A consumer brand for radio-control models wants a micro digital metal-gear servo, made for it under contract. Its customers fly gliders with wings so thin that ordinary servos bulge through the skin. The servo lies on its side in a closed, dry wing bay and moves one flap or aileron. A hard landing can jam the surface or strip a tooth. The servo must survive a jam, and a repairer with hand tools should be able to replace a stripped gear. Free play at the arm invites flutter, so it must stay small.

The servo must fit arms, mounting frames and receivers that customers already own. The contract maker builds small mechanisms. It has machining, gear hobbing from module 0.3 up, plastics moulding, sheet-metal work, heat treatment and assembly, and buys in castings, moulded and sintered metal, coatings, springs, motors, bearings, electronics and hardware.

| Need | Target or limit |
|---|---|
| Yearly volume | 10,000 |
| Width, across the wing's thickness | 9 mm at most |
| Length over the mounting ends | 33 mm at most |
| Height with the output | 27 mm at most |
| Mass without the lead | 8 g |
| Supply | 4.8 to 8.4 V |
| Motor power at stall, 8.4 V | 6.7 W |
| Stall torque, 8.4 V | 0.36 N m |
| Lasting pull on a 10 mm arm | 1.2 kg (0.12 N m) |
| Speed without load, 8.4 V | 640 degrees/s |
| Controlled travel | 60 degrees each way |
| Free play at the output | 2 degrees at most |
| Bay temperature | up to 50 °C |
| Arm | 15-tooth serration, 3.9 mm across, M2 screw |
| Mounting frame | two screw rows 26.6 mm apart; in each, one 2 mm screw in the middle or two 1.5 mm screws 4.9 mm apart |
| Receiver | three-way servo plug, 2.54 mm pitch; pulses of 0.9 to 2.1 ms |

**Design reasoning**

**What the wing asks of the shaft**

On a 10 mm arm, 0.36 N m is a side pull of 36 N at the output. The lasting 1.2 kg is a third of that. The frame's screws leave 26.6 − 2.1 = 24.5 mm between their holes for the body. Motor, output and electronics must share that length in a width of 9 mm.

**A 7 mm motor, standing up**

A coreless motor of 7 × 13.5 mm gives 1.8 mN m at stall and 33,000 rpm, and draws 0.8 A at 8.4 V. An 8 mm can would fill the 9 mm width with 0.5 mm walls. At the same length it would weigh about (8/7)² = 1.3 times as much, in a servo already short of grams.

Laid along the case, the motor and its shaft take 16.1 mm. A 7 mm output bearing brings that to 23.1 of the 24.5 mm, and the drive needs a right-angle mesh. I stand the motor parallel to the output, so every gear is a plain spur gear. The case stops 5 mm short of the motor's lower end, because the electronics need no more depth.

**Five meshes folded onto three posts**

With about 92% efficiency a mesh, five meshes pass 66%. The torque then needs a ratio of 0.36 / (0.0018 × 0.66) = 303. The speed allows 33,000 × 6 / 640 = 309. Three meshes of 9:32, one of 9:25 and one of 9:22 give 305.

Four meshes would save a gear. With the same two slow meshes, each of the two fast ones would need 6.7:1. That means a 60-tooth wheel, which is 12 mm across even at module 0.2.

Five meshes in a row span 21.1 mm between motor and output axes, and 28.1 mm with the 7 mm motor and bearing at the ends. Folded, they span 12.97 mm. The first and third gears share post B, and the second gear's post A stands directly over the motor. A bridge on the gear deck spans the motor pinion and carries post A. The second wheel is a bell that covers the bridge.

**Teeth sized by their torque**

The module grows from 0.2 through 0.25 to 0.3 as the torque rises. A pressure angle of 25 degrees gives the 9-tooth pinions thick roots. The last mesh carries 0.36 / 0.0033 = 109 N on 1.2 mm of shared face, so both its gears are case-hardened 16MnCr5.

The second, third and fourth wheels are hard phosphor bronze, which yields at 550 MPa. I estimate 330 MPa in the fourth wheel's teeth at stall. They are turned from toothed bar. The fine steel gears lie below the smallest hob, so they are metal injection moulded. The fourth pinion, at module 0.3, is turned and hobbed.

Each separate steel pinion is pressed, teeth and all, into a toothed hole in its wheel. In the fourth gear 0.16 N m then bears on nine small flanks with about 80 MPa, and the torque doesn't depend on friction.

**The output shaft and its waist**

The fourth wheel is 6.6 mm across and its axis is 4.65 mm from the output's. Its rim comes within 1.35 mm of the output axis, so the shaft narrows to 2.4 mm there and clears it by 0.15 mm. At stall the waist twists with 130 MPa. It bends with about 220 MPa when the arm pulls the worse way. It runs on up to the bearing, which saves 0.18 g against a thick shaft there.

Serration, gear, stop lug and journals are one piece. It is metal injection moulded, then hobbed, hardened and ground.

Two ball bearings stand 8.8 mm apart, 3 × 7 × 2 below and 4 × 7 × 2 above. The teeth push with 120 N, 3.6 mm above the lower bearing, and an arm at the shaft's end pulls with 36 N, 12.9 mm above it. In the worst case the upper bearing takes (120 × 3.6 + 36 × 12.9) / 8.8 = 102 N. With the bearings 2 mm closer it would take about 120 N, against a static rating of about 110 N. An 8 mm ring with the same 0.5 mm walls would use the whole 9 mm width and make the case heavier, while the 2 mm of height cost about 0.15 g. The 102 N is only 7% below a rating that the bearing's maker must still confirm.

**Three milled layers instead of a moulded shell**

Walls beside the bearings are 0.5 mm, and beside the output gear 0.4 mm. A moulded plastic shell would be lighter, but at these thicknesses it would give under 100 N and open the last mesh. It would also hold the motor's heat.

The cover, gear deck and lower case are milled from 6061-T6 and anodised. The cover's bearing seat and post sockets can be cut from one side in one clamping. A register 0.3 mm high, with 0.03 mm of play, lines up cover and deck. Four M1 × 8 screws run from the cover through the deck and take 2 mm of thread in the lower case.

The body is 8 × 23.5 mm. A boss 2.3 mm high on the cover holds the upper bearing. The cover's two 1 mm lugs carry the frame's hole pattern. A middle hole lies 1.55 mm from the body, which would leave room for a screw head of only 3.1 mm. An M2 pan head is 4 mm, so the cover's end walls are hollowed by 0.6 mm, up to the top for the driver. At the gears 0.48 mm of wall remains.

**Posts that come out by hand**

Pressed posts would hold well but trap the gears. I use bought hardened rollers of 1 mm in 1.005 mm sockets, held at both ends once the cover is on. Post C sees about 65 N mm at stall, which is 660 MPa in bending. Hardened bearing steel carries that, as it yields above 1,500 MPa.

**Sensing, stops and a jammed flap**

A 7 mm potentiometer sits under the lower bearing in the same bore. Its blade grips a slot in the shaft without play.

A lug under the output gear meets the deck at 90 degrees each way, 20 degrees short of the potentiometer's ends. In normal use the controller stops at 60. After the corner radii, about 0.54 mm² of flank is left to bear the lug. A full stall on the stop gives about 300 MPa, a little over the aluminium's yield of about 276, so it can dent. The flank must grow to over 0.6 mm², say by raising the deck's stop faces under the gear; the model doesn't have this yet.

At stall the motor turns 6.7 W into heat. A shunt on the board measures its current. The controller must fold it back to 0.27 A once the mean has stood above 0.3 A for half a second. At 4.8 V the stall current is still about 0.46 A, so the threshold works on every supply. The can is bonded into the deck, which takes its heat.

**Board and wires**

The board is 12.3 × 6.9 mm and lies on shelves in the lower case, over an insulating film. Three wires loop to the potentiometer, and two run down through a notch to the motor's tabs. The three-core lead leaves at the output end through a grommet squeezed between case and deck.

**Assembly and repair**

1. Press the lower bearing into the deck and the upper one onto the shaft, then slide the shaft into the lower bearing.
2. Hold the shaft down and bond in the potentiometer at mid travel.
3. Slide the fourth gear into the waist and the first gear under the bridge, and push in their posts.
4. Add post A, the second gear and the third gear, and grease the teeth.
5. Bond in the motor with its pinion, using heat-conducting silicone.
6. Solder the wires with the board outside its case, then slip the lower case over the motor.
7. Fit the cover, tighten the screws crosswise and calibrate.

For a repair, the cover comes off and the posts are drawn out. Once the gears are out, the output shaft lifts out by hand, because its lower journal is a sliding fit. A pressed one would trap it; the sliding one adds up to 0.2 degrees of play. A spare shaft comes with its upper bearing on.

The motor comes out with its pinion, after the lower case is off and its two wires are unsoldered. Its silicone is low in volatiles, because silicone vapour fouls brushes. The bond covers π × 7 × 3.3 = 73 mm². If it shears at 1 MPa, a twist of 73 × 3.5 = 255 N mm with padded pliers frees the can, while a stall loads it with only 1.8 N mm. The bond is to be tested for hold, release and cooling.

**Check against the brief**

| Target | Verdict |
|---|---|
| 10,000 a year | not costed; the moulded parts need tooling |
| Width 9 mm | met, 8.0 |
| Length 33 mm | met, 29.5 |
| Height 27 mm | met, 26.2 |
| Mass 8 g | missed, about 9.3: case 3.55, motor 2.5, shaft and gears 2.1, bearings 0.55, the rest about 0.6. Magnesium would take only 1.2 off the case: will the buyer accept 9.3? |
| Supply 4.8 to 8.4 V | to be tested |
| Motor power 6.7 W | met, 8.4 × 0.8 |
| Stall 0.36 N m | motor and ratio just give it at the assumed 92% a mesh, to be tested; the upper bearing takes 102 N of about 110 when a 10 mm arm pulls the worse way, if its maker confirms the rating |
| Lasting 0.12 N m | missed by estimate: the last mesh is overloaded for long life and needs a wider face; then to be tested for heat and wear |
| Speed 640 degrees/s | to be tested; the motor's rating gives 649, and drag in the gears takes some of it |
| Travel 60 degrees | met by the mechanism, which stops at 90; the controller's limit is to be tested with the firmware |
| Free play 2 degrees | to be tested; estimate 1.1 to 1.7, with the sliding journal |
| 50 °C bay | to be tested |
| Survives a jam | to be tested; the firmware is still to be written |
| Gear repair by hand | met for the four gears on posts and the output gear; the motor pinion comes out with its motor, if the bond's release passes its test |
| Arm, frame | met: 15 teeth on 3.9 mm with an M2 thread; rows 26.6 mm apart, each with a 2.1 mm hole and two of 1.6 mm at 4.9 mm; the middle holes have room for a 4 mm screw head |
| Plug and pulses | plug met, three ways at 2.54 mm; pulses to be tested with the firmware |

The last mesh is the other weak spot. I estimate 2,000 MPa of contact pressure on its flanks at the lasting torque. Case-hardened flanks endure about 1,500, so these can pit, which adds free play. They need 1.2 × (2,000 / 1,500)² = 2.1 mm of shared face, 0.9 more than now. The waist above the fourth wheel has room for that, if the gears over it and the cover's roof rise too, at some cost in mass. Setting the upper bearing 0.8 mm higher, as the height limit allows, then keeps its load near 102 N. The joints have no seals, which suits only a dry bay.

Open before release:

- the upper bearing's rating
- a wider last mesh and larger stop faces
- the tests of the silicone bond
- an answer on the mass; if it is no, 1.3 g must be found, and the model that follows has no such saving yet

design.py (build123d, millimetres) builds the pieces and their assembly, and ends with product, the parts list, where each made piece names the folder of its shop programs. Its other words: bodies: what moves as one, the first standing still; joins: how the copies of a body hold; joints: a tree, each at 0 in the pose drawn; lifts_off: kept on by its weight, or free to be pulled out; couples: gears, screws, belts and cables; cables: drawn only; order: each copy with the way it comes from, and how far; show: about six seconds of the product at work; stands: false if it is held, hung or bolted down; mounted: what a wall, door or bench holds; beside: lies by the product; yearly: how many are made in a year; spec: the ratings, loads, sizes and flows of such a product; drives: what moves each axis; tools: tool points with their payload; tolerances: datums, sizes and fits that matter, by piece.

FILE: design.py
"""Slim 8 g digital servo: three milled case layers, five spur meshes, a coreless motor and a potentiometer."""

import math
from collections import namedtuple

from build123d import *


CLOSED = False

# Teeth: module, count, profile shift, tip diameter, thinning for backlash
Teeth = namedtuple("Teeth", "module count shift tip thinning")
PRESSURE_ANGLE = 25  # gives the 9-tooth pinions thick roots without undercut
SMALL_PINION = Teeth(0.2, 9, 0.25, 2.28, 0.01)
SMALL_WHEEL = Teeth(0.2, 32, -0.4, 6.64, 0.02)
THIRD_PINION = Teeth(0.25, 9, 0.2, 2.85, 0.01)
FOURTH_WHEEL = Teeth(0.25, 25, -0.2, 6.6, 0.01)
FOURTH_PINION = Teeth(0.3, 9, 0.25, 3.45, 0.01)
OUTPUT_GEAR = Teeth(0.3, 22, -0.25, 7, 0.005)


def centres(pinion, wheel):
    return pinion.module * ((pinion.count + wheel.count) / 2 + pinion.shift + wheel.shift)


# Shafts, along the centre line; post A stands over the motor
OUTPUT_Y = 5.75
POST_C_Y = OUTPUT_Y - centres(FOURTH_PINION, OUTPUT_GEAR)
POST_B_Y = POST_C_Y - centres(THIRD_PINION, FOURTH_WHEEL)
POST_A_Y = POST_B_Y - centres(SMALL_PINION, SMALL_WHEEL)
POSTS_Y = (POST_A_Y, POST_B_Y, POST_C_Y)

# Case
CASE_W, CASE_L, CORNER_R = 8, 23.5, 1
INSIDE_W = 7.1
LOWER_H, DECK_H, COVER_H = 5.2, 5, 6.2
MOTOR_OUT = 5
SEAM_Z = MOTOR_OUT + LOWER_H
LEDGE_Z = SEAM_Z + DECK_H
REGISTER_H, REGISTER_R, REGISTER_PLAY = 0.3, 0.55, 0.03
MOUTH, LEAD_IN = 0.15, 0.1  # lead-ins of the large bores, and of sockets, pins and rings; the walls leave no more
SCREW_PITCH_X, SCREW_PITCH_Y, SCREW_HOLE = 6.2, 21.7, 1.1
SCREW_D, SCREW_LEAD, SCREW_L, HEAD_D, HEAD_H = 1, 0.25, 8, 1.8, 0.5  # M1 pan head
CORNERS = [(1, 1), (-1, 1), (-1, -1), (1, -1)]
SCREWS = [(x * SCREW_PITCH_X / 2, y * SCREW_PITCH_Y / 2) for x, y in CORNERS]

# Gear train; levels count from the deck's ledge
POST_D, POST_TOP = 1, 5.6
SHORT_POST, LONG_POST = 3.8, 6.8  # needle rollers at their longest
SOCKET_D, SOCKET_ROOM = 1.005, 0.2  # a post is pushed in by hand, and is held at both ends
GEAR_BORE = 1.01  # reamed, and runs greased on its post
THIN_PINION_BORE = 1.015  # the second and third pinion close to GEAR_BORE as they are pressed into their wheels
END_PLAY = 0.1
PRESS, LIGHT_PRESS, JOURNAL_PRESS, JOURNAL_SLIDE, BOND = 0.02, 0.01, 0.005, 0.01, 0.03
# A pinion's end is pressed into a toothed hole: the wheel's bore, the diameter to which the teeth are sunk, the length
Stub = namedtuple("Stub", "bore d length")
SECOND_STUB = Stub(1.75, 2, 0.6)
THIRD_STUB = Stub(2.3, 2.6, 0.85)
FOURTH_STUB = Stub(2.85, 3.15, 1.2)
WHEEL_SINK, WHEEL_SINK_ANGLE = 0.25, 140
FIRST_HUB_D, FIRST_GEAR_L = 3, 1.9
SECOND_PINION_L, THIRD_PINION_L, FOURTH_PINION_L = 1.75, 2.55, 2.55
FIRST_WHEEL_T, SECOND_WHEEL_T, THIRD_WHEEL_T, FOURTH_WHEEL_T = 0.45, 0.75, 0.8, 1.15
BELL_D, BELL_H, BELL_EDGE, BELL_FOOT = 4.8, 2.5, 0.25, 0.3
BELL_BORE, BELL_ROOF = 3.9, 0.5
BRIDGE_D, BRIDGE_UNDER, BRIDGE_TOP, BRIDGE_BACK = 3.6, 1.2, 3, 0.6  # carries post A over the motor pinion
PEDESTAL_W, PEDESTAL_D, PEDESTAL_TOP = 3, 1.6, 1.1  # under the fourth gear, and wide the way that its teeth push
MOTOR_PINION_L, MOTOR_PINION_BORE = 1.5, 0.82  # bonded, flush with the shaft's end
FIRST_LEVEL = REGISTER_H
THIRD_TOP = FIRST_LEVEL + FIRST_GEAR_L + THIRD_PINION_L
FOURTH_TOP = PEDESTAL_TOP + FOURTH_PINION_L

# Output shaft and its bearings
Bearing = namedtuple("Bearing", "bore outside width wall ball")
LOWER_BEARING = Bearing(3, 7, 2, 0.45, 1.3)
UPPER_BEARING = Bearing(4, 7, 2, 0.3, 1)
RIM_WALL, RACE_GAP, SHIELD_SUNK, SHIELD_BEAD = 0.25, 0.05, 0.2, 0.3
RACE_DEPTH, BALL_PLAY = 0.1, 0.02
LOWER_JOURNAL_D, UPPER_JOURNAL_D = LOWER_BEARING.bore - JOURNAL_SLIDE, UPPER_BEARING.bore + JOURNAL_PRESS  # the lower one slides out for a repair; the upper one is k5
HUB_D, HUB_FROM = 3.6, -0.9
SHAFT_FOOT = HUB_FROM - LOWER_BEARING.width
GEAR_FROM, GEAR_TO = 0.9, 2.3
WAIST_D, WAIST_R, COLLAR_D, COLLAR_FROM, COLLAR_TO = 2.4, 0.1, 4.5, 5.75, 5.9  # the fourth wheel passes in the waist
JOURNAL_TO = COLLAR_TO + UPPER_BEARING.width
SPLINE_D, SPLINE_ROOT, SPLINE_TEETH, SPLINE_LAND = 3.9, 3.44, 15, 0.08  # the 15-tooth, 3.9 mm serration of sub-micro servo arms
SHAFT_TOP, SPLINE_CHAMFER = 11, 0.3
ARM_SCREW_D, ARM_SCREW_LEAD, ARM_THREAD_L, ARM_HOLE_L, ARM_SINK_D = 2, 0.4, 3.4, 4.2, 2.3  # M2 for the arm's screw
SLOT_W, SLOT_L = 1.05, 1.2  # grips the potentiometer's blade without play

# End stops: a lug under the output gear swings in a track in the deck, and stops 20 degrees short of the potentiometer's ends
TRAVEL, STOP_AT = 60, 90
STOP_ANGLE, STOP_R, STOP_EDGE, STOP_FROM = 60, 2.8, 0.3, -0.75
TRACK_D, TRACK_HUB_D, TRACK_CORNER = 6.1, 3.85, 0.55

# Top cover
LUG_L, LUG_T, LUG_R = 29.5, 1, 1.2
LUG_PITCH, LUG_MIDDLE_D, LUG_SIDE_D, LUG_SIDE_PITCH = 26.6, 2.1, 1.6, 4.9
HEAD_ROOM_D = 4.3  # for the 4 mm pan head of an M2 screw in a middle hole
RELIEF, RELIEF_R, RELIEF_EDGE = 2, 1.3, 0.2
BOSS_D, BOSS_H, OPENING_D = 8.3, 2.3, 4.2
EDGE = 0.12
SCREW_SINK_D = 1.35
COVER_ASIDE = (-14, 3.6, 0)
SCREWS_ASIDE = [(x, 50) for x in (-15, -12, -9, -6)]
GEAR_ROOM_W, OUTPUT_ROOM_D, RING_RELIEF_D = 6.9, 7.2, 5.6
GEAR_ROOM_H, UPPER_ROOM_H = FOURTH_TOP + END_PLAY, THIRD_TOP + END_PLAY
SEAT_TOP = JOURNAL_TO + END_PLAY
COVER_SOCKETS = [(POST_A_Y, UPPER_ROOM_H), (POST_B_Y, UPPER_ROOM_H), (POST_C_Y, GEAR_ROOM_H)]  # y, mouth

# Gear deck
SCALLOP_D = SCREW_HOLE + 2 * REGISTER_H
DECK_SOCKETS = [(POST_A_Y, BRIDGE_TOP, POST_TOP - SHORT_POST), (POST_B_Y, REGISTER_H, POST_TOP - LONG_POST), (POST_C_Y, PEDESTAL_TOP, POST_TOP - LONG_POST)]  # y, mouth, floor
POCKET_W, POCKET_R, POCKET_FROM, POCKET_STEP, POCKET_TOP = 6.2, 1.6, -3.1, 1.6, -1.9
PINION_ROOM_D, NOSE_SEAT_D, NOSE_SEAT_TO, MOTOR_BORE_D = 2.6, 2.81, -0.5, 7.06  # the motor is centred by its nose, and bonded by its can
RIB_H, RIB_FROM, RIB_TO, RIB_PLAY = 0.5, -1.4, 2.5, 0.06  # locate the lower case

# Lower case; levels count from its underside
FLOOR_T, SHELF_H, SHELF_W, CAVITY_TO = 0.5, 1.9, 6.3, 10.2
WIRE_NOTCH_W, WIRE_NOTCH_Y = 2.4, -2
LEAD_NOTCH_W, LEAD_NOTCH_FROM = 4.2, 2.2
THREAD_L, TAP_HOLE_L = 2.6, 3.3

# Motor
MOTOR_D, MOTOR_CAP = 7, 0.4
MOTOR_L = 13.5
CRIMP_W, CRIMP_H, CRIMP_DEPTH = 0.9, 1.3, 0.4
MOTOR_NOSE_D, MOTOR_NOSE_H, MOTOR_SHAFT_D, MOTOR_SHAFT_OUT = 2.8, 0.8, 0.8, 2.6
TAB_X, TAB_W, TAB_OUT = 0.55, 0.6, 0.7
MOTOR_SEAT = MOTOR_L - LEDGE_Z

# Electrics
POT_D, POT_W, POT_BLOCK, POT_H, POT_RIM_H = 7, 6.1, 4, 2.1, 0.15
POT_SHAFT_D, BLADE_W, BLADE_L = 2, 1.1, 1
POT_PITCH, POT_LEG, POT_LEG_DOWN = 1.3, 0.8, 1.3
BOARD_W, BOARD_FROM, BOARD_TO, BOARD_T, BOARD_R = 6.9, -2.8, 9.5, 0.8, 1.2  # ends short of the motor's solder tabs
BOARD_Z = MOTOR_OUT + SHELF_H
FILM_W, FILM_FROM, FILM_TO, FILM_T = 6.1, -2, 9.6, 0.1
CORE_D, WIRE_D = 1, 0.45
LEAD_Z = BOARD_Z + BOARD_T + CORE_D / 2
FLANGE_T, FLANGE_OVER, GROMMET_SQUEEZE, LEAD_SQUEEZE = 0.6, 0.4, 0.35, 0.2
LOOP_Y, LOOP_R = -1.1, 1.5  # of the potentiometer's wires
LEAD_PAD_Y, LEAD_PAD_PITCH, POT_PAD_Y, MOTOR_PAD_X, MOTOR_PAD_Y = 8.2, 1.4, -0.8, 0.7, -2.05
PLUG_W, PLUG_L, PLUG_T, PLUG_PITCH = 7.8, 14, 2.6, 2.54  # JR servo socket for 0.64 square pins
PLUG_X, PLUG_Y = 1.7, 50  # a short lead

BOTTOM = (Align.CENTER, Align.CENTER, Align.MIN)


def level(z):
    return Plane.XY.offset(z)


def from_below(y, z):
    """The mouth of a hole on the centre line that runs upward."""
    return Location((0, y, z), (180, 0, 0))


def polar(radius, angle):
    return radius * math.cos(angle), radius * math.sin(angle)


def toothed(teeth, tight=0):
    """The outline of involute teeth with round roots, one tooth on +x."""
    pressure, pitch_r, step = math.radians(PRESSURE_ANGLE), teeth.module * teeth.count / 2, 2 * math.pi / teeth.count
    base_r, root_r, tip_r = pitch_r * math.cos(pressure), pitch_r - teeth.module * (1.25 - teeth.shift), teeth.tip / 2
    thickness = teeth.module * (math.pi / 2 + 2 * teeth.shift * math.tan(pressure)) - teeth.thinning - tight

    def half_angle(radius):
        roll = math.acos(min(base_r / radius, 1))
        return thickness / (2 * pitch_r) + math.tan(pressure) - pressure - math.tan(roll) + roll

    round_from = root_r * (1 + step / 2 - half_angle(root_r))
    foot_r = max(base_r, round_from)
    flank = [(r, half_angle(r)) for r in (foot_r, (foot_r + tip_r) / 2, tip_r)]
    foot, land = flank[0][1], flank[2][1]
    edges = []
    for middle in (k * step for k in range(teeth.count)):
        for side in (-1, 1):
            edges.append(Edge.make_three_point_arc(*(polar(r, middle + side * a) for r, a in flank)))
            if round_from < foot_r:
                edges.append(Edge.make_line(polar(round_from, middle + side * foot), polar(foot_r, middle + side * foot)))
        edges.append(Edge.make_three_point_arc(*(polar(tip_r, middle + a) for a in (-land, 0, land))))
        edges.append(Edge.make_three_point_arc(polar(round_from, middle + foot), polar(root_r, middle + step / 2), polar(round_from, middle + step - foot)))
    with BuildSketch() as outline:
        make_face(edges)
    return outline.sketch


def toothed_hole(teeth, stub):
    """A wheel's bore, with a tight seat for each tooth of its pinion."""
    with BuildSketch() as hole:
        add(toothed(teeth, PRESS))
        Circle((stub.d - PRESS) / 2, mode=Mode.INTERSECT)
        Circle(stub.bore / 2)
    return hole.sketch


def serration():
    """Straight flanks between narrow lands at tip and root; the grooves reach past the shaft's skin, which gives the tips their round."""
    step, tip, root = 2 * math.pi / SPLINE_TEETH, SPLINE_LAND / SPLINE_D, SPLINE_LAND / SPLINE_ROOT
    groove = [(UPPER_JOURNAL_D, tip), (SPLINE_D / 2, tip), (SPLINE_ROOT / 2, step / 2 - root)]
    groove += [(radius, step - angle) for radius, angle in reversed(groove)]
    with BuildSketch() as grooves:
        with PolarLocations(0, SPLINE_TEETH):
            Polygon(*(polar(*corner) for corner in reversed(groove)), align=None)
    return grooves.sketch


def sector(radius, angle, middle):
    """A slice of a disc about the direction middle."""
    with BuildSketch() as slice_:
        with BuildLine():
            arc = CenterArc((0, 0), radius, middle - angle / 2, angle)
            Polyline(arc @ 1, (0, 0), arc @ 0)
        make_face()
    return slice_.sketch


def rounded_strip(width, start, end, radius):
    """A rectangle along the centre line, with round corners."""
    with BuildSketch() as strip:
        with Locations((0, (start + end) / 2)):
            RectangleRounded(width, end - start, radius)
    return strip.sketch


def slot(width, start, end):
    """A slot along the centre line, between the centres of its two ends."""
    with BuildSketch() as strip:
        with Locations((0, (start + end) / 2)):
            SlotCenterToCenter(end - start, width, rotation=90)
    return strip.sketch


def register_outline(play=0):
    """The deck's raised register; without play, its recess in the cover."""
    with BuildSketch() as outline:
        RectangleRounded(INSIDE_W - play, CASE_L - CASE_W + INSIDE_W - play, REGISTER_R)
    return outline.sketch


def track_outline():
    """The room in which the stop lug swings, round the output's hub."""
    with BuildSketch() as outline:
        add(sector(TRACK_D / 2, 2 * STOP_AT + STOP_ANGLE, 90))
        fillet(outline.vertices().sort_by_distance((0, 0))[1:], TRACK_CORNER)
        Circle(TRACK_HUB_D / 2)
    return Pos(0, OUTPUT_Y) * outline.sketch


def pedestal_outline():
    with BuildSketch() as outline:
        with Locations((0, POST_C_Y)):
            SlotOverall(PEDESTAL_W, PEDESTAL_D)
    return outline.sketch


def hood_outline():
    """The cover above its lugs, with a relief for the driver at each corner."""
    with BuildSketch() as outline:
        Rectangle(CASE_W, CASE_L)
        with GridLocations(CASE_W, CASE_L, 2, 2):
            RectangleRounded(2 * RELIEF, 2 * RELIEF, RELIEF_R, mode=Mode.SUBTRACT)
        fillet([v for v in outline.vertices() if math.isclose(abs(v.X), CASE_W / 2) or math.isclose(abs(v.Y), CASE_L / 2)], RELIEF_EDGE)
    return outline.sketch


def cavity_outline():
    """The room in the lower case: round at the motor, square at the lead."""
    with BuildSketch() as outline:
        add(slot(INSIDE_W, POST_A_Y, 0))
        add(rounded_strip(INSIDE_W, POST_A_Y, CAVITY_TO, POCKET_R))
    return outline.sketch


def make_top_cover():
    with BuildPart() as cover:
        with BuildSketch():
            RectangleRounded(CASE_W, LUG_L, LUG_R)
        extrude(amount=LUG_T)
        extrude(hood_outline(), amount=COVER_H)
        chamfer(cover.edges().group_by(Axis.Z)[-1], EDGE)
        # The boss round the upper bearing; its sides are cut flush with the case's
        with Locations((0, OUTPUT_Y, COVER_H - 2 * EDGE)):
            Cylinder(BOSS_D / 2, BOSS_H + 2 * EDGE, align=BOTTOM)
            Hole(OPENING_D / 2)
        chamfer(cover.edges().group_by(Axis.Z)[-1], EDGE)
        with BuildSketch(Plane.XZ.offset(-OUTPUT_Y)):
            Polygon((CASE_W / 2, COVER_H / 2), (BOSS_D, COVER_H / 2), (BOSS_D, COVER_H + BOSS_H),
                    (CASE_W / 2 - EDGE, COVER_H + BOSS_H), (CASE_W / 2, COVER_H + BOSS_H - EDGE), align=None)
            mirror(about=Plane.YZ)
        extrude(amount=BOSS_D / 2, both=True, mode=Mode.SUBTRACT)
        # The recess for the register
        extrude(register_outline(), amount=REGISTER_H + END_PLAY, mode=Mode.SUBTRACT)
        chamfer(cover.faces().sort_by(Axis.Z)[0].inner_wires()[0].edges(), MOUTH)
        # Mounting holes, and the holes of the case screws
        with BuildSketch():
            with GridLocations(0, LUG_PITCH, 1, 2):
                Circle(LUG_MIDDLE_D / 2)
            with GridLocations(LUG_SIDE_PITCH, LUG_PITCH, 2, 2):
                Circle(LUG_SIDE_D / 2)
        extrude(amount=LUG_T, mode=Mode.SUBTRACT)
        # The end walls are hollowed for the screw heads in the middle holes, and for their driver
        with Locations((0, LUG_PITCH / 2, LUG_T), (0, -LUG_PITCH / 2, LUG_T)):
            Cylinder(HEAD_ROOM_D / 2, COVER_H, align=BOTTOM, mode=Mode.SUBTRACT)
        with Locations(*[(x, y, LUG_T) for x, y in SCREWS]):
            CounterSinkHole(SCREW_HOLE / 2, SCREW_SINK_D / 2, LUG_T, 118)
        # Rooms for the gears, the upper bearing's seat and the posts' sockets
        extrude(slot(GEAR_ROOM_W, POST_A_Y, OUTPUT_Y), amount=GEAR_ROOM_H, mode=Mode.SUBTRACT)
        extrude(slot(GEAR_ROOM_W, POST_A_Y, POST_B_Y), amount=UPPER_ROOM_H, mode=Mode.SUBTRACT)
        with Locations((0, OUTPUT_Y)):
            Cylinder(OUTPUT_ROOM_D / 2, GEAR_ROOM_H, align=BOTTOM, mode=Mode.SUBTRACT)
            Cylinder(RING_RELIEF_D / 2, SEAT_TOP + END_PLAY, align=BOTTOM, mode=Mode.SUBTRACT)
        with Locations(from_below(OUTPUT_Y, GEAR_ROOM_H)):
            CounterSinkHole(UPPER_BEARING.outside / 2, OUTPUT_ROOM_D / 2, SEAT_TOP - GEAR_ROOM_H, 90)
        for y, mouth in COVER_SOCKETS:
            with Locations(from_below(y, mouth)):
                CounterSinkHole(SOCKET_D / 2, SOCKET_D / 2 + LEAD_IN, POST_TOP + SOCKET_ROOM - mouth, 90)
    return cover.part


def make_gear_deck():
    with BuildPart() as deck:
        with BuildSketch():
            RectangleRounded(CASE_W, CASE_L, CORNER_R)
        extrude(amount=-DECK_H)
        # The register; the screw holes' countersinks scallop its corners
        extrude(register_outline(REGISTER_PLAY), amount=REGISTER_H)
        with Locations(*[(x, y, REGISTER_H) for x, y in SCREWS]):
            CounterSinkHole(SCREW_HOLE / 2, SCALLOP_D / 2, REGISTER_H + DECK_H, 90)
        # The bridge, undercut for the first wheel, the fourth gear's pedestal, and the posts' sockets
        with Locations((0, POST_A_Y)):
            Cylinder(BRIDGE_D / 2, BRIDGE_TOP, align=BOTTOM)
        with Locations((0, POST_A_Y + BRIDGE_BACK, REGISTER_H)):
            Box(BRIDGE_D, BRIDGE_D, BRIDGE_UNDER - REGISTER_H, align=(Align.CENTER, Align.MIN, Align.MIN), mode=Mode.SUBTRACT)
        extrude(pedestal_outline(), amount=PEDESTAL_TOP)
        for y, mouth, floor in DECK_SOCKETS:
            with Locations((0, y, mouth)):
                CounterSinkHole(SOCKET_D / 2, SOCKET_D / 2 + LEAD_IN, mouth - floor, 90)
        # The stop's track; under it one bore takes the lower bearing and the potentiometer
        extrude(level(REGISTER_H) * track_outline(), amount=HUB_FROM - REGISTER_H, mode=Mode.SUBTRACT)
        with Locations(from_below(OUTPUT_Y, -DECK_H)):
            Hole(TRACK_D / 2, DECK_H + HUB_FROM + END_PLAY)
            Hole((LOWER_BEARING.outside - LIGHT_PRESS) / 2, DECK_H + HUB_FROM)
            CounterSinkHole((POT_D + BOND) / 2, (POT_D + BOND) / 2 + MOUTH, DECK_H + SHAFT_FOOT, 90)
        # The motor's bore, the ribs, and the pocket that keys the potentiometer and takes its wires
        with Locations(from_below(POST_A_Y, -DECK_H)):
            Hole(PINION_ROOM_D / 2, DECK_H + BRIDGE_UNDER)
            Hole(NOSE_SEAT_D / 2, DECK_H + NOSE_SEAT_TO)
            CounterSinkHole(MOTOR_BORE_D / 2, MOTOR_BORE_D / 2 + MOUTH, DECK_H + MOTOR_SEAT, 90)
        with Locations((0, (RIB_FROM + RIB_TO) / 2, -DECK_H - RIB_H)):
            Box(INSIDE_W - RIB_PLAY, RIB_TO - RIB_FROM, RIB_H, align=BOTTOM)
        extrude(level(SHAFT_FOOT) * rounded_strip(POCKET_W, POCKET_FROM, OUTPUT_Y + POCKET_R, POCKET_R), amount=-DECK_H, mode=Mode.SUBTRACT)
        extrude(level(POCKET_TOP) * rounded_strip(POCKET_W, POCKET_FROM, POCKET_STEP, POCKET_R), amount=-DECK_H, mode=Mode.SUBTRACT)
    return deck.part


def make_lower_case():
    with BuildPart() as case:
        with BuildSketch():
            RectangleRounded(CASE_W, CASE_L, CORNER_R)
        extrude(amount=LOWER_H)
        # The board's room with its shelves
        extrude(level(SHELF_H) * cavity_outline(), amount=LOWER_H, mode=Mode.SUBTRACT)
        chamfer(case.faces().sort_by(Axis.Z)[-1].inner_wires()[0].edges(), MOUTH)
        extrude(level(FLOOR_T) * rounded_strip(SHELF_W, POST_A_Y, CAVITY_TO, POCKET_R), amount=LOWER_H, mode=Mode.SUBTRACT)
        # It slips over the motor, whose solder tabs and wires pass in a notch
        with BuildSketch():
            with Locations((0, POST_A_Y)):
                Circle(INSIDE_W / 2)
            add(slot(WIRE_NOTCH_W, POST_A_Y, WIRE_NOTCH_Y - WIRE_NOTCH_W / 2))
        extrude(amount=LOWER_H, mode=Mode.SUBTRACT)
        with Locations((0, CASE_L / 2, LEAD_NOTCH_FROM)):
            Box(LEAD_NOTCH_W, CASE_W, LOWER_H, align=BOTTOM, mode=Mode.SUBTRACT)
        with Locations(*[(x, y, LOWER_H) for x, y in SCREWS]):
            Hole(SCREW_D / 2, THREAD_L)
            Hole((SCREW_D - SCREW_LEAD) / 2, TAP_HOLE_L)
    return case.part


def make_output_shaft():
    """Stop lug, gear, waist, journals and spline in one piece; its levels are those of the gear train."""
    foot_r, journal_r, spline_r = LOWER_JOURNAL_D / 2, UPPER_JOURNAL_D / 2, SPLINE_D / 2
    with BuildPart() as shaft:
        with BuildSketch(Plane.XZ) as half:
            Polygon((0, SHAFT_FOOT), (foot_r - SPLINE_CHAMFER / 2, SHAFT_FOOT), (foot_r, SHAFT_FOOT + SPLINE_CHAMFER), (foot_r, HUB_FROM), (HUB_D / 2, HUB_FROM),
                    (HUB_D / 2, GEAR_TO), (WAIST_D / 2, GEAR_TO), (WAIST_D / 2, COLLAR_FROM), (COLLAR_D / 2, COLLAR_FROM), (COLLAR_D / 2, COLLAR_TO),
                    (journal_r, COLLAR_TO), (journal_r, JOURNAL_TO), (spline_r, JOURNAL_TO + SPLINE_CHAMFER), (spline_r, SHAFT_TOP - SPLINE_CHAMFER),
                    (spline_r - SPLINE_CHAMFER, SHAFT_TOP), (0, SHAFT_TOP), align=None)
            fillet([v for v in half.vertices() if math.isclose(v.X, WAIST_D / 2)], WAIST_R)
        revolve(axis=Axis.Z)
        extrude(level(JOURNAL_TO + END_PLAY) * serration(), amount=SHAFT_TOP, mode=Mode.SUBTRACT)
        extrude(level(GEAR_FROM) * toothed(OUTPUT_GEAR), amount=GEAR_TO - GEAR_FROM)
        with BuildSketch(level(STOP_FROM)) as lug:
            add(sector(STOP_R, STOP_ANGLE, 180))
            fillet(lug.vertices().sort_by(Axis.X)[:2], STOP_EDGE)
        extrude(amount=GEAR_FROM - STOP_FROM)
        with Locations((0, 0, SHAFT_TOP)):
            CounterSinkHole(ARM_SCREW_D / 2, ARM_SINK_D / 2, ARM_THREAD_L, 90)
            Hole((ARM_SCREW_D - ARM_SCREW_LEAD) / 2, ARM_HOLE_L)
        with Locations((0, 0, SHAFT_FOOT)):
            Box(HUB_D, SLOT_W, SLOT_L, align=BOTTOM, mode=Mode.SUBTRACT)
    return shaft.part


def pinion(teeth, length, stub, bore):
    """A pinion whose end at z = 0 is ground down, teeth and all, to be pressed into its wheel."""
    stub_r = stub.d / 2
    with BuildPart() as gear:
        extrude(toothed(teeth), amount=length)
        with BuildSketch(Plane.XZ):
            Polygon((stub_r - LEAD_IN, 0), (teeth.tip, 0), (teeth.tip, stub.length), (stub_r, stub.length), (stub_r, LEAD_IN), align=None)
        revolve(axis=Axis.Z, mode=Mode.SUBTRACT)
        Hole(bore / 2)
    return gear.part


def wheel(teeth, thickness, pinion_teeth, stub):
    """A flat wheel; its pinion enters at z = 0, and shows in the sunk top."""
    with BuildPart() as gear:
        extrude(toothed(teeth), amount=thickness)
        with Locations((0, 0, thickness)):
            CounterSinkHole(stub.bore / 2, stub.bore / 2 + WHEEL_SINK, thickness, WHEEL_SINK_ANGLE)
        extrude(toothed_hole(pinion_teeth, stub), amount=thickness, mode=Mode.SUBTRACT)
    return gear.part


def make_first_gear():
    """Wheel and pinion in one piece, on a low thrust hub."""
    with BuildPart() as gear:
        extrude(toothed(SMALL_PINION), amount=FIRST_GEAR_L)
        Cylinder(FIRST_HUB_D / 2, END_PLAY, align=BOTTOM)
        extrude(level(END_PLAY) * toothed(SMALL_WHEEL), amount=FIRST_WHEEL_T)
        Hole(GEAR_BORE / 2)
    return gear.part


def make_second_pinion():
    return pinion(SMALL_PINION, SECOND_PINION_L, SECOND_STUB, THIN_PINION_BORE)


def make_third_pinion():
    return pinion(THIRD_PINION, THIRD_PINION_L, THIRD_STUB, THIN_PINION_BORE)


def make_fourth_pinion():
    return pinion(FOURTH_PINION, FOURTH_PINION_L, FOURTH_STUB, GEAR_BORE)


def make_third_wheel():
    return wheel(SMALL_WHEEL, THIRD_WHEEL_T, THIRD_PINION, THIRD_STUB)


def make_fourth_wheel():
    return wheel(FOURTH_WHEEL, FOURTH_WHEEL_T, FOURTH_PINION, FOURTH_STUB)


def make_second_wheel():
    """The bell-shaped wheel that covers the bridge."""
    with BuildPart() as bell:
        extrude(toothed(SMALL_WHEEL), amount=SECOND_WHEEL_T)
        Cylinder(BELL_D / 2, BELL_H, align=BOTTOM)
        foot, crown = [e for e in bell.edges().filter_by(GeomType.CIRCLE).sort_by(Axis.Z) if math.isclose(e.radius, BELL_D / 2)]
        fillet(foot, BELL_FOOT)
        fillet(crown, BELL_EDGE)
        Cylinder(BELL_BORE / 2, BELL_H - BELL_ROOF, align=BOTTOM, mode=Mode.SUBTRACT)
        extrude(toothed_hole(SMALL_PINION, SECOND_STUB), amount=BELL_H, mode=Mode.SUBTRACT)
    return bell.part


def make_motor_pinion():
    with BuildPart() as gear:
        extrude(toothed(SMALL_PINION), amount=MOTOR_PINION_L)
        Hole(MOTOR_PINION_BORE / 2)
    return gear.part


def make_control_board():
    with BuildPart() as board:
        extrude(rounded_strip(BOARD_W, BOARD_FROM, BOARD_TO, BOARD_R), amount=BOARD_T)
    return board.part


def make_insulating_film():
    with BuildPart() as film:
        extrude(rounded_strip(FILM_W, FILM_FROM, FILM_TO, POCKET_R), amount=FILM_T)
    return film.part


def ball_track(bearing):
    return bearing.bore / 2 + bearing.wall + bearing.ball / 2 - RACE_DEPTH


def make_inner_ring(bearing):
    with BuildPart() as ring:
        Cylinder(bearing.bore / 2 + bearing.wall, bearing.width, align=BOTTOM)
        Hole(bearing.bore / 2)
        chamfer(ring.edges().filter_by(GeomType.CIRCLE).group_by(SortBy.RADIUS)[0], LEAD_IN)
        with Locations((0, 0, bearing.width / 2)):
            Torus(ball_track(bearing), bearing.ball / 2 + BALL_PLAY, mode=Mode.SUBTRACT)
    return ring.part


def make_outer_ring(bearing, shielded):
    """A beaded shield may be sunk into each side; shields and balls are one solid with the ring"""
    shield_r, width = bearing.bore / 2 + bearing.wall + RACE_GAP, bearing.width
    with BuildPart() as ring:
        Cylinder(bearing.outside / 2, width, align=BOTTOM)
        chamfer(ring.edges().filter_by(GeomType.CIRCLE), LEAD_IN)
        Hole(shield_r if shielded else bearing.outside / 2 - bearing.wall)
        if shielded:
            with Locations((0, 0, 0), (0, 0, width)):
                Cylinder(bearing.outside / 2 - RIM_WALL, 2 * SHIELD_SUNK, mode=Mode.SUBTRACT)
            with Locations((0, 0, SHIELD_BEAD + RACE_GAP), (0, 0, width - SHIELD_BEAD - RACE_GAP)):
                Torus(shield_r + RACE_GAP + SHIELD_BEAD, SHIELD_BEAD)
        with Locations((0, 0, width / 2)):
            Torus(ball_track(bearing), bearing.ball / 2)
    return ring.part


def make_post(length):
    with BuildPart() as post:
        Cylinder(POST_D / 2, length, align=BOTTOM)
        chamfer(post.edges().filter_by(GeomType.CIRCLE), LEAD_IN)
    return post.part


def make_motor():
    """The can, with four crimping notches in its rim."""
    with BuildPart() as can:
        with Locations((0, 0, MOTOR_CAP)):
            Cylinder(MOTOR_D / 2, MOTOR_L - MOTOR_CAP, align=BOTTOM)
        chamfer(can.edges().sort_by(Axis.Z)[-1], 2 * EDGE)
        with PolarLocations(MOTOR_D / 2, 4, 45):
            Box(2 * CRIMP_DEPTH, CRIMP_W, CRIMP_H, align=BOTTOM, mode=Mode.SUBTRACT)
        with Locations((0, 0, MOTOR_L)):
            Cylinder(MOTOR_NOSE_D / 2, MOTOR_NOSE_H, align=BOTTOM)
        chamfer(can.edges().sort_by(Axis.Z)[-1], 2 * EDGE)
        with Locations((0, 0, MOTOR_L + MOTOR_NOSE_H)):
            Hole((MOTOR_SHAFT_D + BOND) / 2, MOTOR_L - CRIMP_H)
    return can.part


def make_motor_end_cap():
    with BuildPart() as cap:
        with BuildSketch():
            Circle(MOTOR_D / 2)
            with PolarLocations(MOTOR_D / 2, 4, 45):
                Rectangle(2 * CRIMP_DEPTH, CRIMP_W, mode=Mode.SUBTRACT)
            with Locations((-TAB_X, MOTOR_D / 2), (TAB_X, MOTOR_D / 2)):
                Rectangle(TAB_W, 2 * TAB_OUT)  # metal solder tabs, drawn as part of the cap
        extrude(amount=MOTOR_CAP)
    return cap.part


def make_motor_shaft():
    with BuildPart() as shaft:
        with Locations((0, 0, CRIMP_H + MOTOR_NOSE_H)):
            Cylinder(MOTOR_SHAFT_D / 2, MOTOR_L + MOTOR_SHAFT_OUT - CRIMP_H - MOTOR_NOSE_H, align=BOTTOM)
    return shaft.part


def make_potentiometer():
    """Its rim backs the lower bearing's outer ring at z = 0; the terminal block keys it, and three legs point to the motor."""
    with BuildPart() as body:
        with BuildSketch(level(-POT_H)):
            Circle(POT_D / 2)
            Rectangle(POT_W, POT_BLOCK, align=(Align.CENTER, Align.MAX))
        extrude(amount=POT_H)
        Hole(TRACK_D / 2, POT_RIM_H)
        with Locations((0, -POT_BLOCK, -POT_LEG_DOWN)):
            with GridLocations(POT_PITCH, 0, 3, 1):
                Box(WIRE_D, 2 * POT_LEG, WIRE_D / 2)
        Hole((POT_SHAFT_D + BOND) / 2, POT_H - 2 * POT_RIM_H)
    return body.part


def make_potentiometer_shaft():
    with BuildPart() as shaft:
        with Locations((0, 0, 2 * POT_RIM_H - POT_H)):
            Cylinder(POT_SHAFT_D / 2, POT_H - 2 * POT_RIM_H + BLADE_L, align=BOTTOM)
        with Locations((0, 0, -POT_RIM_H)):
            with GridLocations(0, POT_SHAFT_D + BLADE_W, 1, 2):
                Box(POT_SHAFT_D, POT_SHAFT_D, POT_H, align=BOTTOM, mode=Mode.SUBTRACT)
    return shaft.part


def make_case_screw():
    with BuildPart() as screw:
        Cylinder(HEAD_D / 2, HEAD_H, align=BOTTOM)
        fillet(screw.edges().sort_by(Axis.Z)[-1], HEAD_H / 2)
        with BuildSketch():
            Circle(SCREW_D / 2)
        extrude(amount=-SCREW_L)
        chamfer(screw.edges().sort_by(Axis.Z)[0], SCREW_LEAD / 2)
        with BuildSketch(level(HEAD_H)):
            Rectangle(SCREW_D, SCREW_LEAD)
            Rectangle(SCREW_LEAD, SCREW_D)
        extrude(amount=-SCREW_LEAD, mode=Mode.SUBTRACT)
    return screw.part


def make_grommet():
    """Flush outside, lipped inside, and squeezed by the deck; its origin is the middle of the lead at the case's outer face."""
    wall, height = CASE_L / 2 - CAVITY_TO, LOWER_H - LEAD_NOTCH_FROM + GROMMET_SQUEEZE
    with BuildPart() as grommet:
        with BuildSketch(level(MOTOR_OUT + LEAD_NOTCH_FROM - LEAD_Z)):
            Rectangle(LEAD_NOTCH_W, wall, align=(Align.CENTER, Align.MAX))
            with Locations((0, -wall)):
                Rectangle(LEAD_NOTCH_W + 2 * FLANGE_OVER, FLANGE_T, align=(Align.CENTER, Align.MAX))
        extrude(amount=height)
        with BuildSketch(Plane.XZ):
            SlotOverall(3 * CORE_D, CORE_D - LEAD_SQUEEZE)
        extrude(amount=wall + FLANGE_T, mode=Mode.SUBTRACT)
    return grommet.part


def make_plug():
    """The lead enters at y = 0; two bevels key it in the receiver. Its three crimped contacts are left out"""
    with BuildPart() as plug:
        Box(PLUG_W, PLUG_L, PLUG_T, align=(Align.CENTER, Align.MIN, Align.CENTER))
        chamfer(plug.edges().filter_by(Axis.Y).group_by(Axis.Z)[0], PLUG_T / 4)
        with GridLocations(PLUG_PITCH, PLUG_L, 3, 2, align=(Align.CENTER, Align.MIN)):
            Box(CORE_D + EDGE, PLUG_L / 2, CORE_D + EDGE, mode=Mode.SUBTRACT)
        with Locations((0, PLUG_L / 2, PLUG_T / 2)):
            with GridLocations(PLUG_PITCH, 0, 3, 1):
                Box(PLUG_PITCH / 2, PLUG_L / 4, CORE_D, mode=Mode.SUBTRACT)
    return plug.part


def on_shaft(y, height, turn=0, upside_down=False):
    """A place on one of the shafts, at a level of the gear train."""
    return Location((0, y, LEDGE_Z + height), (0, 0, turn)) * Rot(180 * upside_down, 0, 0)


def in_mesh(pinion_teeth, wheel_teeth, wheel_turn, toward):
    """The turn that sets a pinion's teeth into the gaps of a wheel, which lies in the direction toward."""
    return (toward + (180 + (toward + 180 - wheel_turn) * wheel_teeth.count) / pinion_teeth.count) % (360 / pinion_teeth.count)

OUTPUT_TURN = -90
FOURTH_TURN = in_mesh(FOURTH_PINION, OUTPUT_GEAR, OUTPUT_TURN, 90)
THIRD_TURN = in_mesh(THIRD_PINION, FOURTH_WHEEL, FOURTH_TURN, 90)
SECOND_TURN = in_mesh(SMALL_PINION, SMALL_WHEEL, THIRD_TURN, 90)
FIRST_TURN = in_mesh(SMALL_PINION, SMALL_WHEEL, SECOND_TURN, -90)
MOTOR_TURN = in_mesh(SMALL_PINION, SMALL_WHEEL, FIRST_TURN, 90)

if CLOSED:
    cover_place, screw_places = on_shaft(0, 0), [Location((x, y, LEDGE_Z + LUG_T)) for x, y in SCREWS]
else:
    cover_place, screw_places = Location(COVER_ASIDE), [Location((x, y, HEAD_D / 2), (90, 0, 0)) for x, y in SCREWS_ASIDE]

if __name__ == "__main__":
    long_post, case_screw = make_post(LONG_POST), make_case_screw()
    assembly = Compound(children=[
        on_shaft(0, 0) * make_gear_deck(),  # Gear deck-1
        cover_place * make_top_cover(),  # Top cover-1
        Location((0, 0, MOTOR_OUT)) * make_lower_case(),  # Lower case-1
        *[place * case_screw for place in screw_places],  # Case screw
        on_shaft(POST_A_Y, POST_TOP - SHORT_POST) * make_post(SHORT_POST),  # Short post-1
        *[on_shaft(y, POST_TOP - LONG_POST) * long_post for y in (POST_B_Y, POST_C_Y)],  # Long post
        Location((0, POST_A_Y, 0)) * make_motor(),  # Motor-1
        Location((0, POST_A_Y, 0)) * make_motor_end_cap(),  # Motor end cap-1
        Location((0, POST_A_Y, 0)) * make_motor_shaft(),  # Motor shaft-1
        on_shaft(POST_A_Y, MOTOR_SEAT + MOTOR_SHAFT_OUT - MOTOR_PINION_L, MOTOR_TURN) * make_motor_pinion(),  # Motor pinion-1
        on_shaft(POST_B_Y, FIRST_LEVEL, FIRST_TURN) * make_first_gear(),  # First gear-1
        on_shaft(POST_A_Y, BRIDGE_TOP + SECOND_STUB.length - BELL_H, SECOND_TURN) * make_second_wheel(),  # Second wheel-1
        on_shaft(POST_A_Y, BRIDGE_TOP, SECOND_TURN) * make_second_pinion(),  # Second pinion-1
        on_shaft(POST_B_Y, THIRD_TOP - THIRD_STUB.length, THIRD_TURN) * make_third_wheel(),  # Third wheel-1
        on_shaft(POST_B_Y, THIRD_TOP, THIRD_TURN, upside_down=True) * make_third_pinion(),  # Third pinion-1
        on_shaft(POST_C_Y, FOURTH_TOP - FOURTH_STUB.length, FOURTH_TURN) * make_fourth_wheel(),  # Fourth wheel-1
        on_shaft(POST_C_Y, FOURTH_TOP, FOURTH_TURN, upside_down=True) * make_fourth_pinion(),  # Fourth pinion-1
        on_shaft(OUTPUT_Y, 0, OUTPUT_TURN) * make_output_shaft(),  # Output shaft-1
        on_shaft(OUTPUT_Y, SHAFT_FOOT) * make_inner_ring(LOWER_BEARING),  # Lower bearing inner ring-1
        on_shaft(OUTPUT_Y, SHAFT_FOOT) * make_outer_ring(LOWER_BEARING, shielded=False),  # Lower bearing outer ring-1
        on_shaft(OUTPUT_Y, COLLAR_TO) * make_inner_ring(UPPER_BEARING),  # Upper bearing inner ring-1
        on_shaft(OUTPUT_Y, COLLAR_TO) * make_outer_ring(UPPER_BEARING, shielded=True),  # Upper bearing outer ring-1
        on_shaft(OUTPUT_Y, SHAFT_FOOT) * make_potentiometer(),  # Potentiometer-1
        on_shaft(OUTPUT_Y, SHAFT_FOOT, OUTPUT_TURN) * make_potentiometer_shaft(),  # Potentiometer shaft-1
        Location((0, 0, BOARD_Z)) * make_control_board(),  # Control board-1
        Location((0, 0, MOTOR_OUT + FLOOR_T)) * make_insulating_film(),  # Insulating film-1
        Location((0, CASE_L / 2, LEAD_Z)) * make_grommet(),  # Grommet-1
        Location((PLUG_X, PLUG_Y, PLUG_T / 2)) * make_plug(),  # Plug-1
    ])

UP, DOWN, AFT = [0, 0, 1], [0, 0, -1], [0, 1, 0]
MOTOR = "coreless DC motor 7 x 13.5, 8.4 V 0.8 A, 33000 rpm, 1.8 mNm at stall"
CASE_SCREWS = [f"Case screw-{k + 1}" for k in range(len(SCREWS))]
POTENTIOMETER = "servo potentiometer 5k, 7 mm, 220 degrees"


def hinge(name, y):
    return {"name": name, "type": "hinge", "on": "case", "moves": name, "at": [0, y, LEDGE_Z], "axis": UP}


def mesh(follows, drive, pinion_copy, wheel_copy, pinion_teeth, wheel_teeth):
    return {"follows": follows, "drive": drive, "ratio": -wheel_teeth.count / pinion_teeth.count, "between": [pinion_copy, wheel_copy]}


def lead_core(k, colour):
    """From its pad on the board, through the grommet, to its contact in the plug."""
    x = k * CORE_D
    way = [([k * LEAD_PAD_PITCH, LEAD_PAD_Y, LEAD_Z], AFT), ([x, CAVITY_TO - FLANGE_T, LEAD_Z], AFT), ([x, CASE_L / 2 + CORE_D / 2, LEAD_Z], AFT),
           ([PLUG_X + x, CASE_L / 2 + 4.5, (LEAD_Z + PLUG_T / 2) / 2], [0, 1, -3]), ([PLUG_X + x, CASE_L / 2 + 8.5, PLUG_T / 2], AFT),
           ([PLUG_X + x, PLUG_Y - 8, PLUG_T / 2], AFT), ([PLUG_X + k * PLUG_PITCH, PLUG_Y + PLUG_L / 4, PLUG_T / 2], AFT)]
    return {"d": CORE_D, "finish": colour, "through": [["case", at, heading] for at, heading in way]}


def potentiometer_wire(k, colour):
    """Its loop lets the board swing aside for the soldering iron."""
    x, crown = k * POT_PITCH, LEDGE_Z + POCKET_TOP - WIRE_D
    way = [([x, OUTPUT_Y - POT_BLOCK - POT_LEG, LEDGE_Z + SHAFT_FOOT - POT_LEG_DOWN], [0, -1, 2]), ([x, LOOP_Y, crown], [0, -1, 0]),
           ([x, LOOP_Y - LOOP_R, crown - LOOP_R], DOWN), ([x, POT_PAD_Y, BOARD_Z + BOARD_T], DOWN)]
    return {"d": WIRE_D, "finish": colour, "through": [["case", at, heading] for at, heading in way]}


def motor_wire(k, colour):
    tab_y = POST_A_Y + MOTOR_D / 2 + TAB_OUT / 2
    way = [[k * MOTOR_PAD_X, MOTOR_PAD_Y, BOARD_Z], [k * TAB_X, tab_y, MOTOR_OUT - 1], [k * TAB_X, tab_y, MOTOR_CAP]]
    return {"d": WIRE_D, "finish": colour, "through": [["case", at, DOWN] for at in way]}


def register_sides(height, play=0):
    """The four sides of the register, which lines up the two bearings."""
    across, along = round((INSIDE_W - play) / 2, 3), round((CASE_L - CASE_W + INSIDE_W - play) / 2, 3)
    return [{"at": [x, y, height], "place": 0.01} for x, y in ((across, 0), (-across, 0), (0, along), (0, -along))]


def gear_bore(height, bore):
    """Every bore is tried with plug gauges after the quench."""
    return {"at": [0, 0, height], "d": bore, "size": [-0.004, 0.012]}


def pinion_fits(stub, bore):
    """The bore, and the stub that is ground true to it."""
    return {"general": "ISO 2768-fH", "features": [gear_bore(stub.length, bore), {"at": [stub.d / 2, 0, stub.length / 2], "size": "js7", "position": 0.01}]}


product = {
    "name": "Slim 8 g digital metal-gear servo",
    "yearly": 10000,
    "pieces": {
        "Top cover": {"folder": "top_cover", "material": "aluminium 6061-T6", "finish": "anodised aluminium"},
        "Gear deck": {"folder": "gear_deck", "material": "aluminium 6061-T6", "finish": "#14603c anodised aluminium"},
        "Lower case": {"folder": "lower_case", "material": "aluminium 6061-T6", "finish": "anodised aluminium"},
        "Output shaft": {"folder": "output_shaft", "material": "case-hardening steel 16MnCr5", "finish": "steel"},
        "Motor pinion": {"folder": "motor_pinion", "material": "brass C360", "finish": "brass"},
        "First gear": {"folder": "first_gear", "material": "case-hardening steel 16MnCr5", "finish": "steel"},
        "Second wheel": {"folder": "second_wheel", "material": "phosphor bronze", "finish": "#a4772f bronze"},
        "Third wheel": {"folder": "third_wheel", "material": "phosphor bronze", "finish": "#a4772f bronze"},
        "Fourth wheel": {"folder": "fourth_wheel", "material": "phosphor bronze", "finish": "#a4772f bronze"},
        "Second pinion": {"folder": "second_pinion", "material": "case-hardening steel 16MnCr5", "finish": "blackened steel"},
        "Third pinion": {"folder": "third_pinion", "material": "case-hardening steel 16MnCr5", "finish": "blackened steel"},
        "Fourth pinion": {"folder": "fourth_pinion", "material": "case-hardening steel 16MnCr5", "finish": "blackened steel"},
        "Control board": {"folder": "control_board", "material": "FR4", "finish": "green plastic"},
        "Insulating film": {"folder": "insulating_film", "material": "PET", "finish": "#c07818 plastic"},
        "Grommet": {"folder": "grommet", "material": "TPE", "finish": "black rubber"},
        "Case screw": {"bought": "pan head screw M1x8, cross recess, JCIS 10-70, with thread lock", "material": "steel", "finish": "blackened steel",
                       "threads": [{"male": True, "d": SCREW_D, "pitch": SCREW_LEAD, "from": [0, 0, 0], "to": [0, 0, -SCREW_L]}]},
        "Short post": {"bought": "hardened needle roller 1x3.8, diameter 0/-0.002, length 0/-0.2", "material": "bearing steel 100Cr6", "finish": "steel"},
        "Long post": {"bought": "hardened needle roller 1x6.8, diameter 0/-0.002, length 0/-0.2", "material": "bearing steel 100Cr6", "finish": "steel"},
        "Motor": {"bought": MOTOR, "material": "steel", "finish": "nickel", "grams": 2.3},
        "Motor end cap": {"bought": MOTOR, "material": "PBT-GF30", "finish": "black plastic", "grams": 0.1},
        "Motor shaft": {"bought": MOTOR, "material": "steel", "finish": "steel", "grams": 0.06},
        "Lower bearing inner ring": {"bought": "open ball bearing 683A 3x7x2", "material": "bearing steel 100Cr6", "finish": "steel", "grams": 0.08},
        "Lower bearing outer ring": {"bought": "open ball bearing 683A 3x7x2", "material": "bearing steel 100Cr6", "finish": "steel", "grams": 0.24},
        "Upper bearing inner ring": {"bought": "ball bearing 674ZZ 4x7x2", "material": "bearing steel 100Cr6", "finish": "steel", "grams": 0.07},
        "Upper bearing outer ring": {"bought": "ball bearing 674ZZ 4x7x2", "material": "bearing steel 100Cr6", "finish": "steel", "grams": 0.16},
        "Potentiometer": {"bought": POTENTIOMETER, "material": "PBT-GF30", "finish": "black plastic", "grams": 0.13},
        "Potentiometer shaft": {"bought": POTENTIOMETER, "material": "acetal (POM)", "finish": "white plastic", "grams": 0.02},
        "Plug": {"bought": "JR servo plug, 3 ways at 2.54, 3 A", "material": "PA6", "finish": "black plastic", "grams": 0.3},
    },
    "bodies": {
        "case": ["Gear deck-1"],
        "output": ["Output shaft-1", "Lower bearing inner ring-1", "Upper bearing inner ring-1", "Potentiometer shaft-1"],
        "fourth gear": ["Fourth wheel-1", "Fourth pinion-1"],
        "third gear": ["Third wheel-1", "Third pinion-1"],
        "second gear": ["Second wheel-1", "Second pinion-1"],
        "first gear": ["First gear-1"],
        "rotor": ["Motor shaft-1", "Motor pinion-1"],
    },
    "joins": [
        ["Second pinion-1", "Second wheel-1", "press"],
        ["Third pinion-1", "Third wheel-1", "press"],
        ["Fourth pinion-1", "Fourth wheel-1", "press"],
        ["Motor pinion-1", "Motor shaft-1", "glue"],  # with retaining compound, since a coreless rotor bears no press
        *[[post, "Gear deck-1", "rests"] for post in ("Short post-1", "Long post-1", "Long post-2")],  # the cover shuts them in; drawn out, they free their gears
        ["Lower bearing outer ring-1", "Gear deck-1", "press"],
        ["Output shaft-1", "Lower bearing inner ring-1", "rests"],  # the cover shuts it in; it slides out for a repair
        ["Upper bearing inner ring-1", "Output shaft-1", "press"],
        ["Motor-1", "Gear deck-1", "glue"],  # with heat-conducting silicone, which lets the motor out for a repair
        ["Motor-1", "Lower case-1", "glue"],  # a bead of heat-conducting silicone shuts the gap round the can, and peels for a repair
        ["Potentiometer-1", "Gear deck-1", "glue"],
        ["Control board-1", "Lower case-1", "glue"],  # with silicone, which peels for a repair
        ["Insulating film-1", "Lower case-1", "glue"],
    ],
    "joints": [
        {**hinge("output", OUTPUT_Y), "range": [-TRAVEL, TRAVEL]},  # the controller's travel; the lug meets the deck at STOP_AT
        hinge("fourth gear", POST_C_Y),
        {**hinge("third gear", POST_B_Y), "lifts_off": not CLOSED},
        hinge("second gear", POST_A_Y),
        hinge("first gear", POST_B_Y),
        hinge("rotor", POST_A_Y),
    ],
    "couples": [
        mesh("fourth gear", "output", "Fourth pinion-1", "Output shaft-1", FOURTH_PINION, OUTPUT_GEAR),
        mesh("third gear", "fourth gear", "Third pinion-1", "Fourth wheel-1", THIRD_PINION, FOURTH_WHEEL),
        mesh("second gear", "third gear", "Second pinion-1", "Third wheel-1", SMALL_PINION, SMALL_WHEEL),
        mesh("first gear", "second gear", "First gear-1", "Second wheel-1", SMALL_PINION, SMALL_WHEEL),
        mesh("rotor", "first gear", "Motor pinion-1", "First gear-1", SMALL_PINION, SMALL_WHEEL),
    ],
    # 1.8 mN m x 305 x 0.66 gives 0.36 N m at stall; 33,000 rpm / 305 gives over 640 degrees a second without load.
    # At stall the teeth bend with 330 MPa (fourth wheel) and 260 MPa (third wheel); the hard-drawn bronze, CuSn8 R620, yields at 550.
    "drives": [{"joint": "output", "by": ["Motor-1", "Motor shaft-1"], "rated": 0.12, "peak": 0.36, "speed": 640, "brake": False}],
    # 1.2 kg is the rated pull on a 10 mm arm, which the user fits; it is put on the spline's end
    "tools": [{"on": "Output shaft-1", "at": [0, OUTPUT_Y, LEDGE_Z + SHAFT_TOP], "payload_kg": 1.2}],
    # Rails: 4.8 to 8.4 V, 0.8 A at stall, from the receiver by the red and brown cores; 3.3 V, 50 mA at most, from the board's regulator.
    # Command: pulses of 0.9 to 2.1 ms, by the orange core to the microcontroller.
    # Motor: the board's interlocked H-bridge (1.7 A) with a shunt for its current, by two wires. Potentiometer: 3.3 V, ground and the converter's input, by three wires.
    "cables": [
        lead_core(-1, "#6b3a2e plastic"), lead_core(0, "#c82820 plastic"), lead_core(1, "#e09a10 plastic"),
        potentiometer_wire(-1, "black plastic"), potentiometer_wire(0, "white plastic"), potentiometer_wire(1, "red plastic"),
        motor_wire(-1, "black plastic"), motor_wire(1, "red plastic"),
    ],
    "order": [
        {"put": ["Gear deck-1"]},
        # A flat punch bears on both rings of the lower bearing; the upper one is pressed on while the shaft stands on an anvil
        {"put": ["Lower bearing outer ring-1", "Lower bearing inner ring-1"], "from": DOWN, "travel": 6},
        {"group": "output", "steps": [{"put": ["Output shaft-1"]}, {"put": ["Upper bearing outer ring-1", "Upper bearing inner ring-1"], "from": UP, "travel": 8}]},
        # The shaft slides in by hand, and is held down while the potentiometer's blade enters its slot
        {"put": ["@output"], "from": UP, "travel": 8},
        {"put": ["Potentiometer-1", "Potentiometer shaft-1"], "from": DOWN, "travel": 8},
        {"group": "fourth gear", "steps": [{"put": ["Fourth wheel-1"]}, {"put": ["Fourth pinion-1"], "from": DOWN, "travel": 3}]},
        {"put": ["@fourth gear"], "path": [[0, -2.5, 0], [0, 0, 10]]},
        {"put": ["Long post-2"], "from": UP, "travel": 10},
        {"put": ["First gear-1"], "from": [1, 0, 0], "travel": 10},
        {"put": ["Long post-1", "Short post-1"], "from": UP, "travel": 10},
        {"group": "second gear", "steps": [{"put": ["Second wheel-1"]}, {"put": ["Second pinion-1"], "from": UP, "travel": 3}]},
        {"put": ["@second gear"], "from": UP, "travel": 10},
        {"group": "third gear", "steps": [{"put": ["Third wheel-1"]}, {"put": ["Third pinion-1"], "from": DOWN, "travel": 3}]},
        {"put": ["@third gear"], "from": UP, "travel": 10},
        {"group": "motor", "steps": [{"put": ["Motor-1", "Motor end cap-1", "Motor shaft-1"]}, {"put": ["Motor pinion-1"], "from": UP, "travel": 3}]},
        {"put": ["@motor"], "from": DOWN, "travel": 10},
        # All wires are soldered while the board lies outside its case
        {"group": "lower case", "steps": [
            {"put": ["Lower case-1"]},
            {"put": ["Insulating film-1"], "from": UP, "travel": 6},
            {"put": ["Control board-1"], "from": UP, "travel": 6},
            {"put": ["Grommet-1"], "from": UP, "travel": 6},
        ]},
        {"put": ["@lower case"], "from": DOWN, "travel": 12},
        {"put": ["Top cover-1"], "from": UP, "travel": 12},
        {"put": CASE_SCREWS, "from": UP, "travel": 16},
        # The lead comes with its plug on, and is threaded through the grommet and soldered before the board goes in
        {"put": ["Plug-1"], "from": AFT, "travel": 10},
    ],
    "show": [
        {"move": {"output": TRAVEL}, "seconds": 1.2},
        {"move": {"output": -TRAVEL}, "seconds": 2},
        {"move": {"output": TRAVEL / 2}, "seconds": 1.6},
        {"move": {"output": 0}, "seconds": 1.2},
    ],
    "stands": False,
    "mounted": ["Top cover-1" if CLOSED else "Gear deck-1"],
    "beside": [] if CLOSED else ["Top cover-1", *CASE_SCREWS],
    "tolerances": {
        "Gear deck": {"general": "ISO 2768-fH", "datums": [[CASE_W / 2 - EDGE, 0, 0], [0, OUTPUT_Y, HUB_FROM - 1]], "features": [
            *[{"at": [0, y, floor + 0.5], "size": "H6", "position": 0.02} for y, mouth, floor in DECK_SOCKETS],
            {"at": [0, OUTPUT_Y, HUB_FROM - 1], "size": "H7", "position": 0.02},
            {"at": [0, POST_A_Y, NOSE_SEAT_TO - 0.5], "size": "H7", "position": 0.02},
            *[{"at": at, "place": 0.02} for at in ([PEDESTAL_D / 2, POST_C_Y, PEDESTAL_TOP], [POST_D, POST_B_Y, REGISTER_H], [POST_D, POST_A_Y, BRIDGE_TOP])],
            *register_sides(REGISTER_H / 2, REGISTER_PLAY),
        ]},
        "Top cover": {"general": "ISO 2768-fH", "datums": [[CASE_W / 2 - EDGE, 0, 0], [0, OUTPUT_Y, SEAT_TOP - 1]], "features": [
            *[{"at": [0, y, POST_TOP], "size": "H7", "position": 0.02} for y in POSTS_Y],
            {"at": [0, OUTPUT_Y, SEAT_TOP - 1], "size": "H7"},
            *[{"at": [POST_D, y, mouth], "place": 0.02} for y, mouth in COVER_SOCKETS[1:]],
            *register_sides(REGISTER_H),
        ]},
        "Lower case": {"general": "ISO 2768-fH", "datums": [[CASE_W / 2 - EDGE, 0, LOWER_H]]},
        "Output shaft": {"general": "ISO 2768-fH", "features": [
            {"at": [0, LOWER_JOURNAL_D / 2, HUB_FROM - 0.4], "size": "js5"}, {"at": [0, UPPER_JOURNAL_D / 2, COLLAR_TO + 1], "size": "js5", "position": 0.01}]},
        "First gear": {"general": "ISO 2768-fH", "features": [gear_bore(FIRST_GEAR_L / 2, GEAR_BORE), {"at": [FIRST_HUB_D / 2, 0, END_PLAY + FIRST_WHEEL_T], "place": 0.02}]},
        "Second pinion": pinion_fits(SECOND_STUB, THIN_PINION_BORE),
        "Third pinion": pinion_fits(THIRD_STUB, THIN_PINION_BORE),
        "Fourth pinion": pinion_fits(FOURTH_STUB, GEAR_BORE),
    },
    # The grams are without the lead, the watts and the load at stall
    "spec": {"grams": 8, "volts": 8.4, "watts": 6.7, "mates": [["Output shaft-1", "M2"]], "loads": [{"joint": "output", "newton_metres": 0.36}]},
}
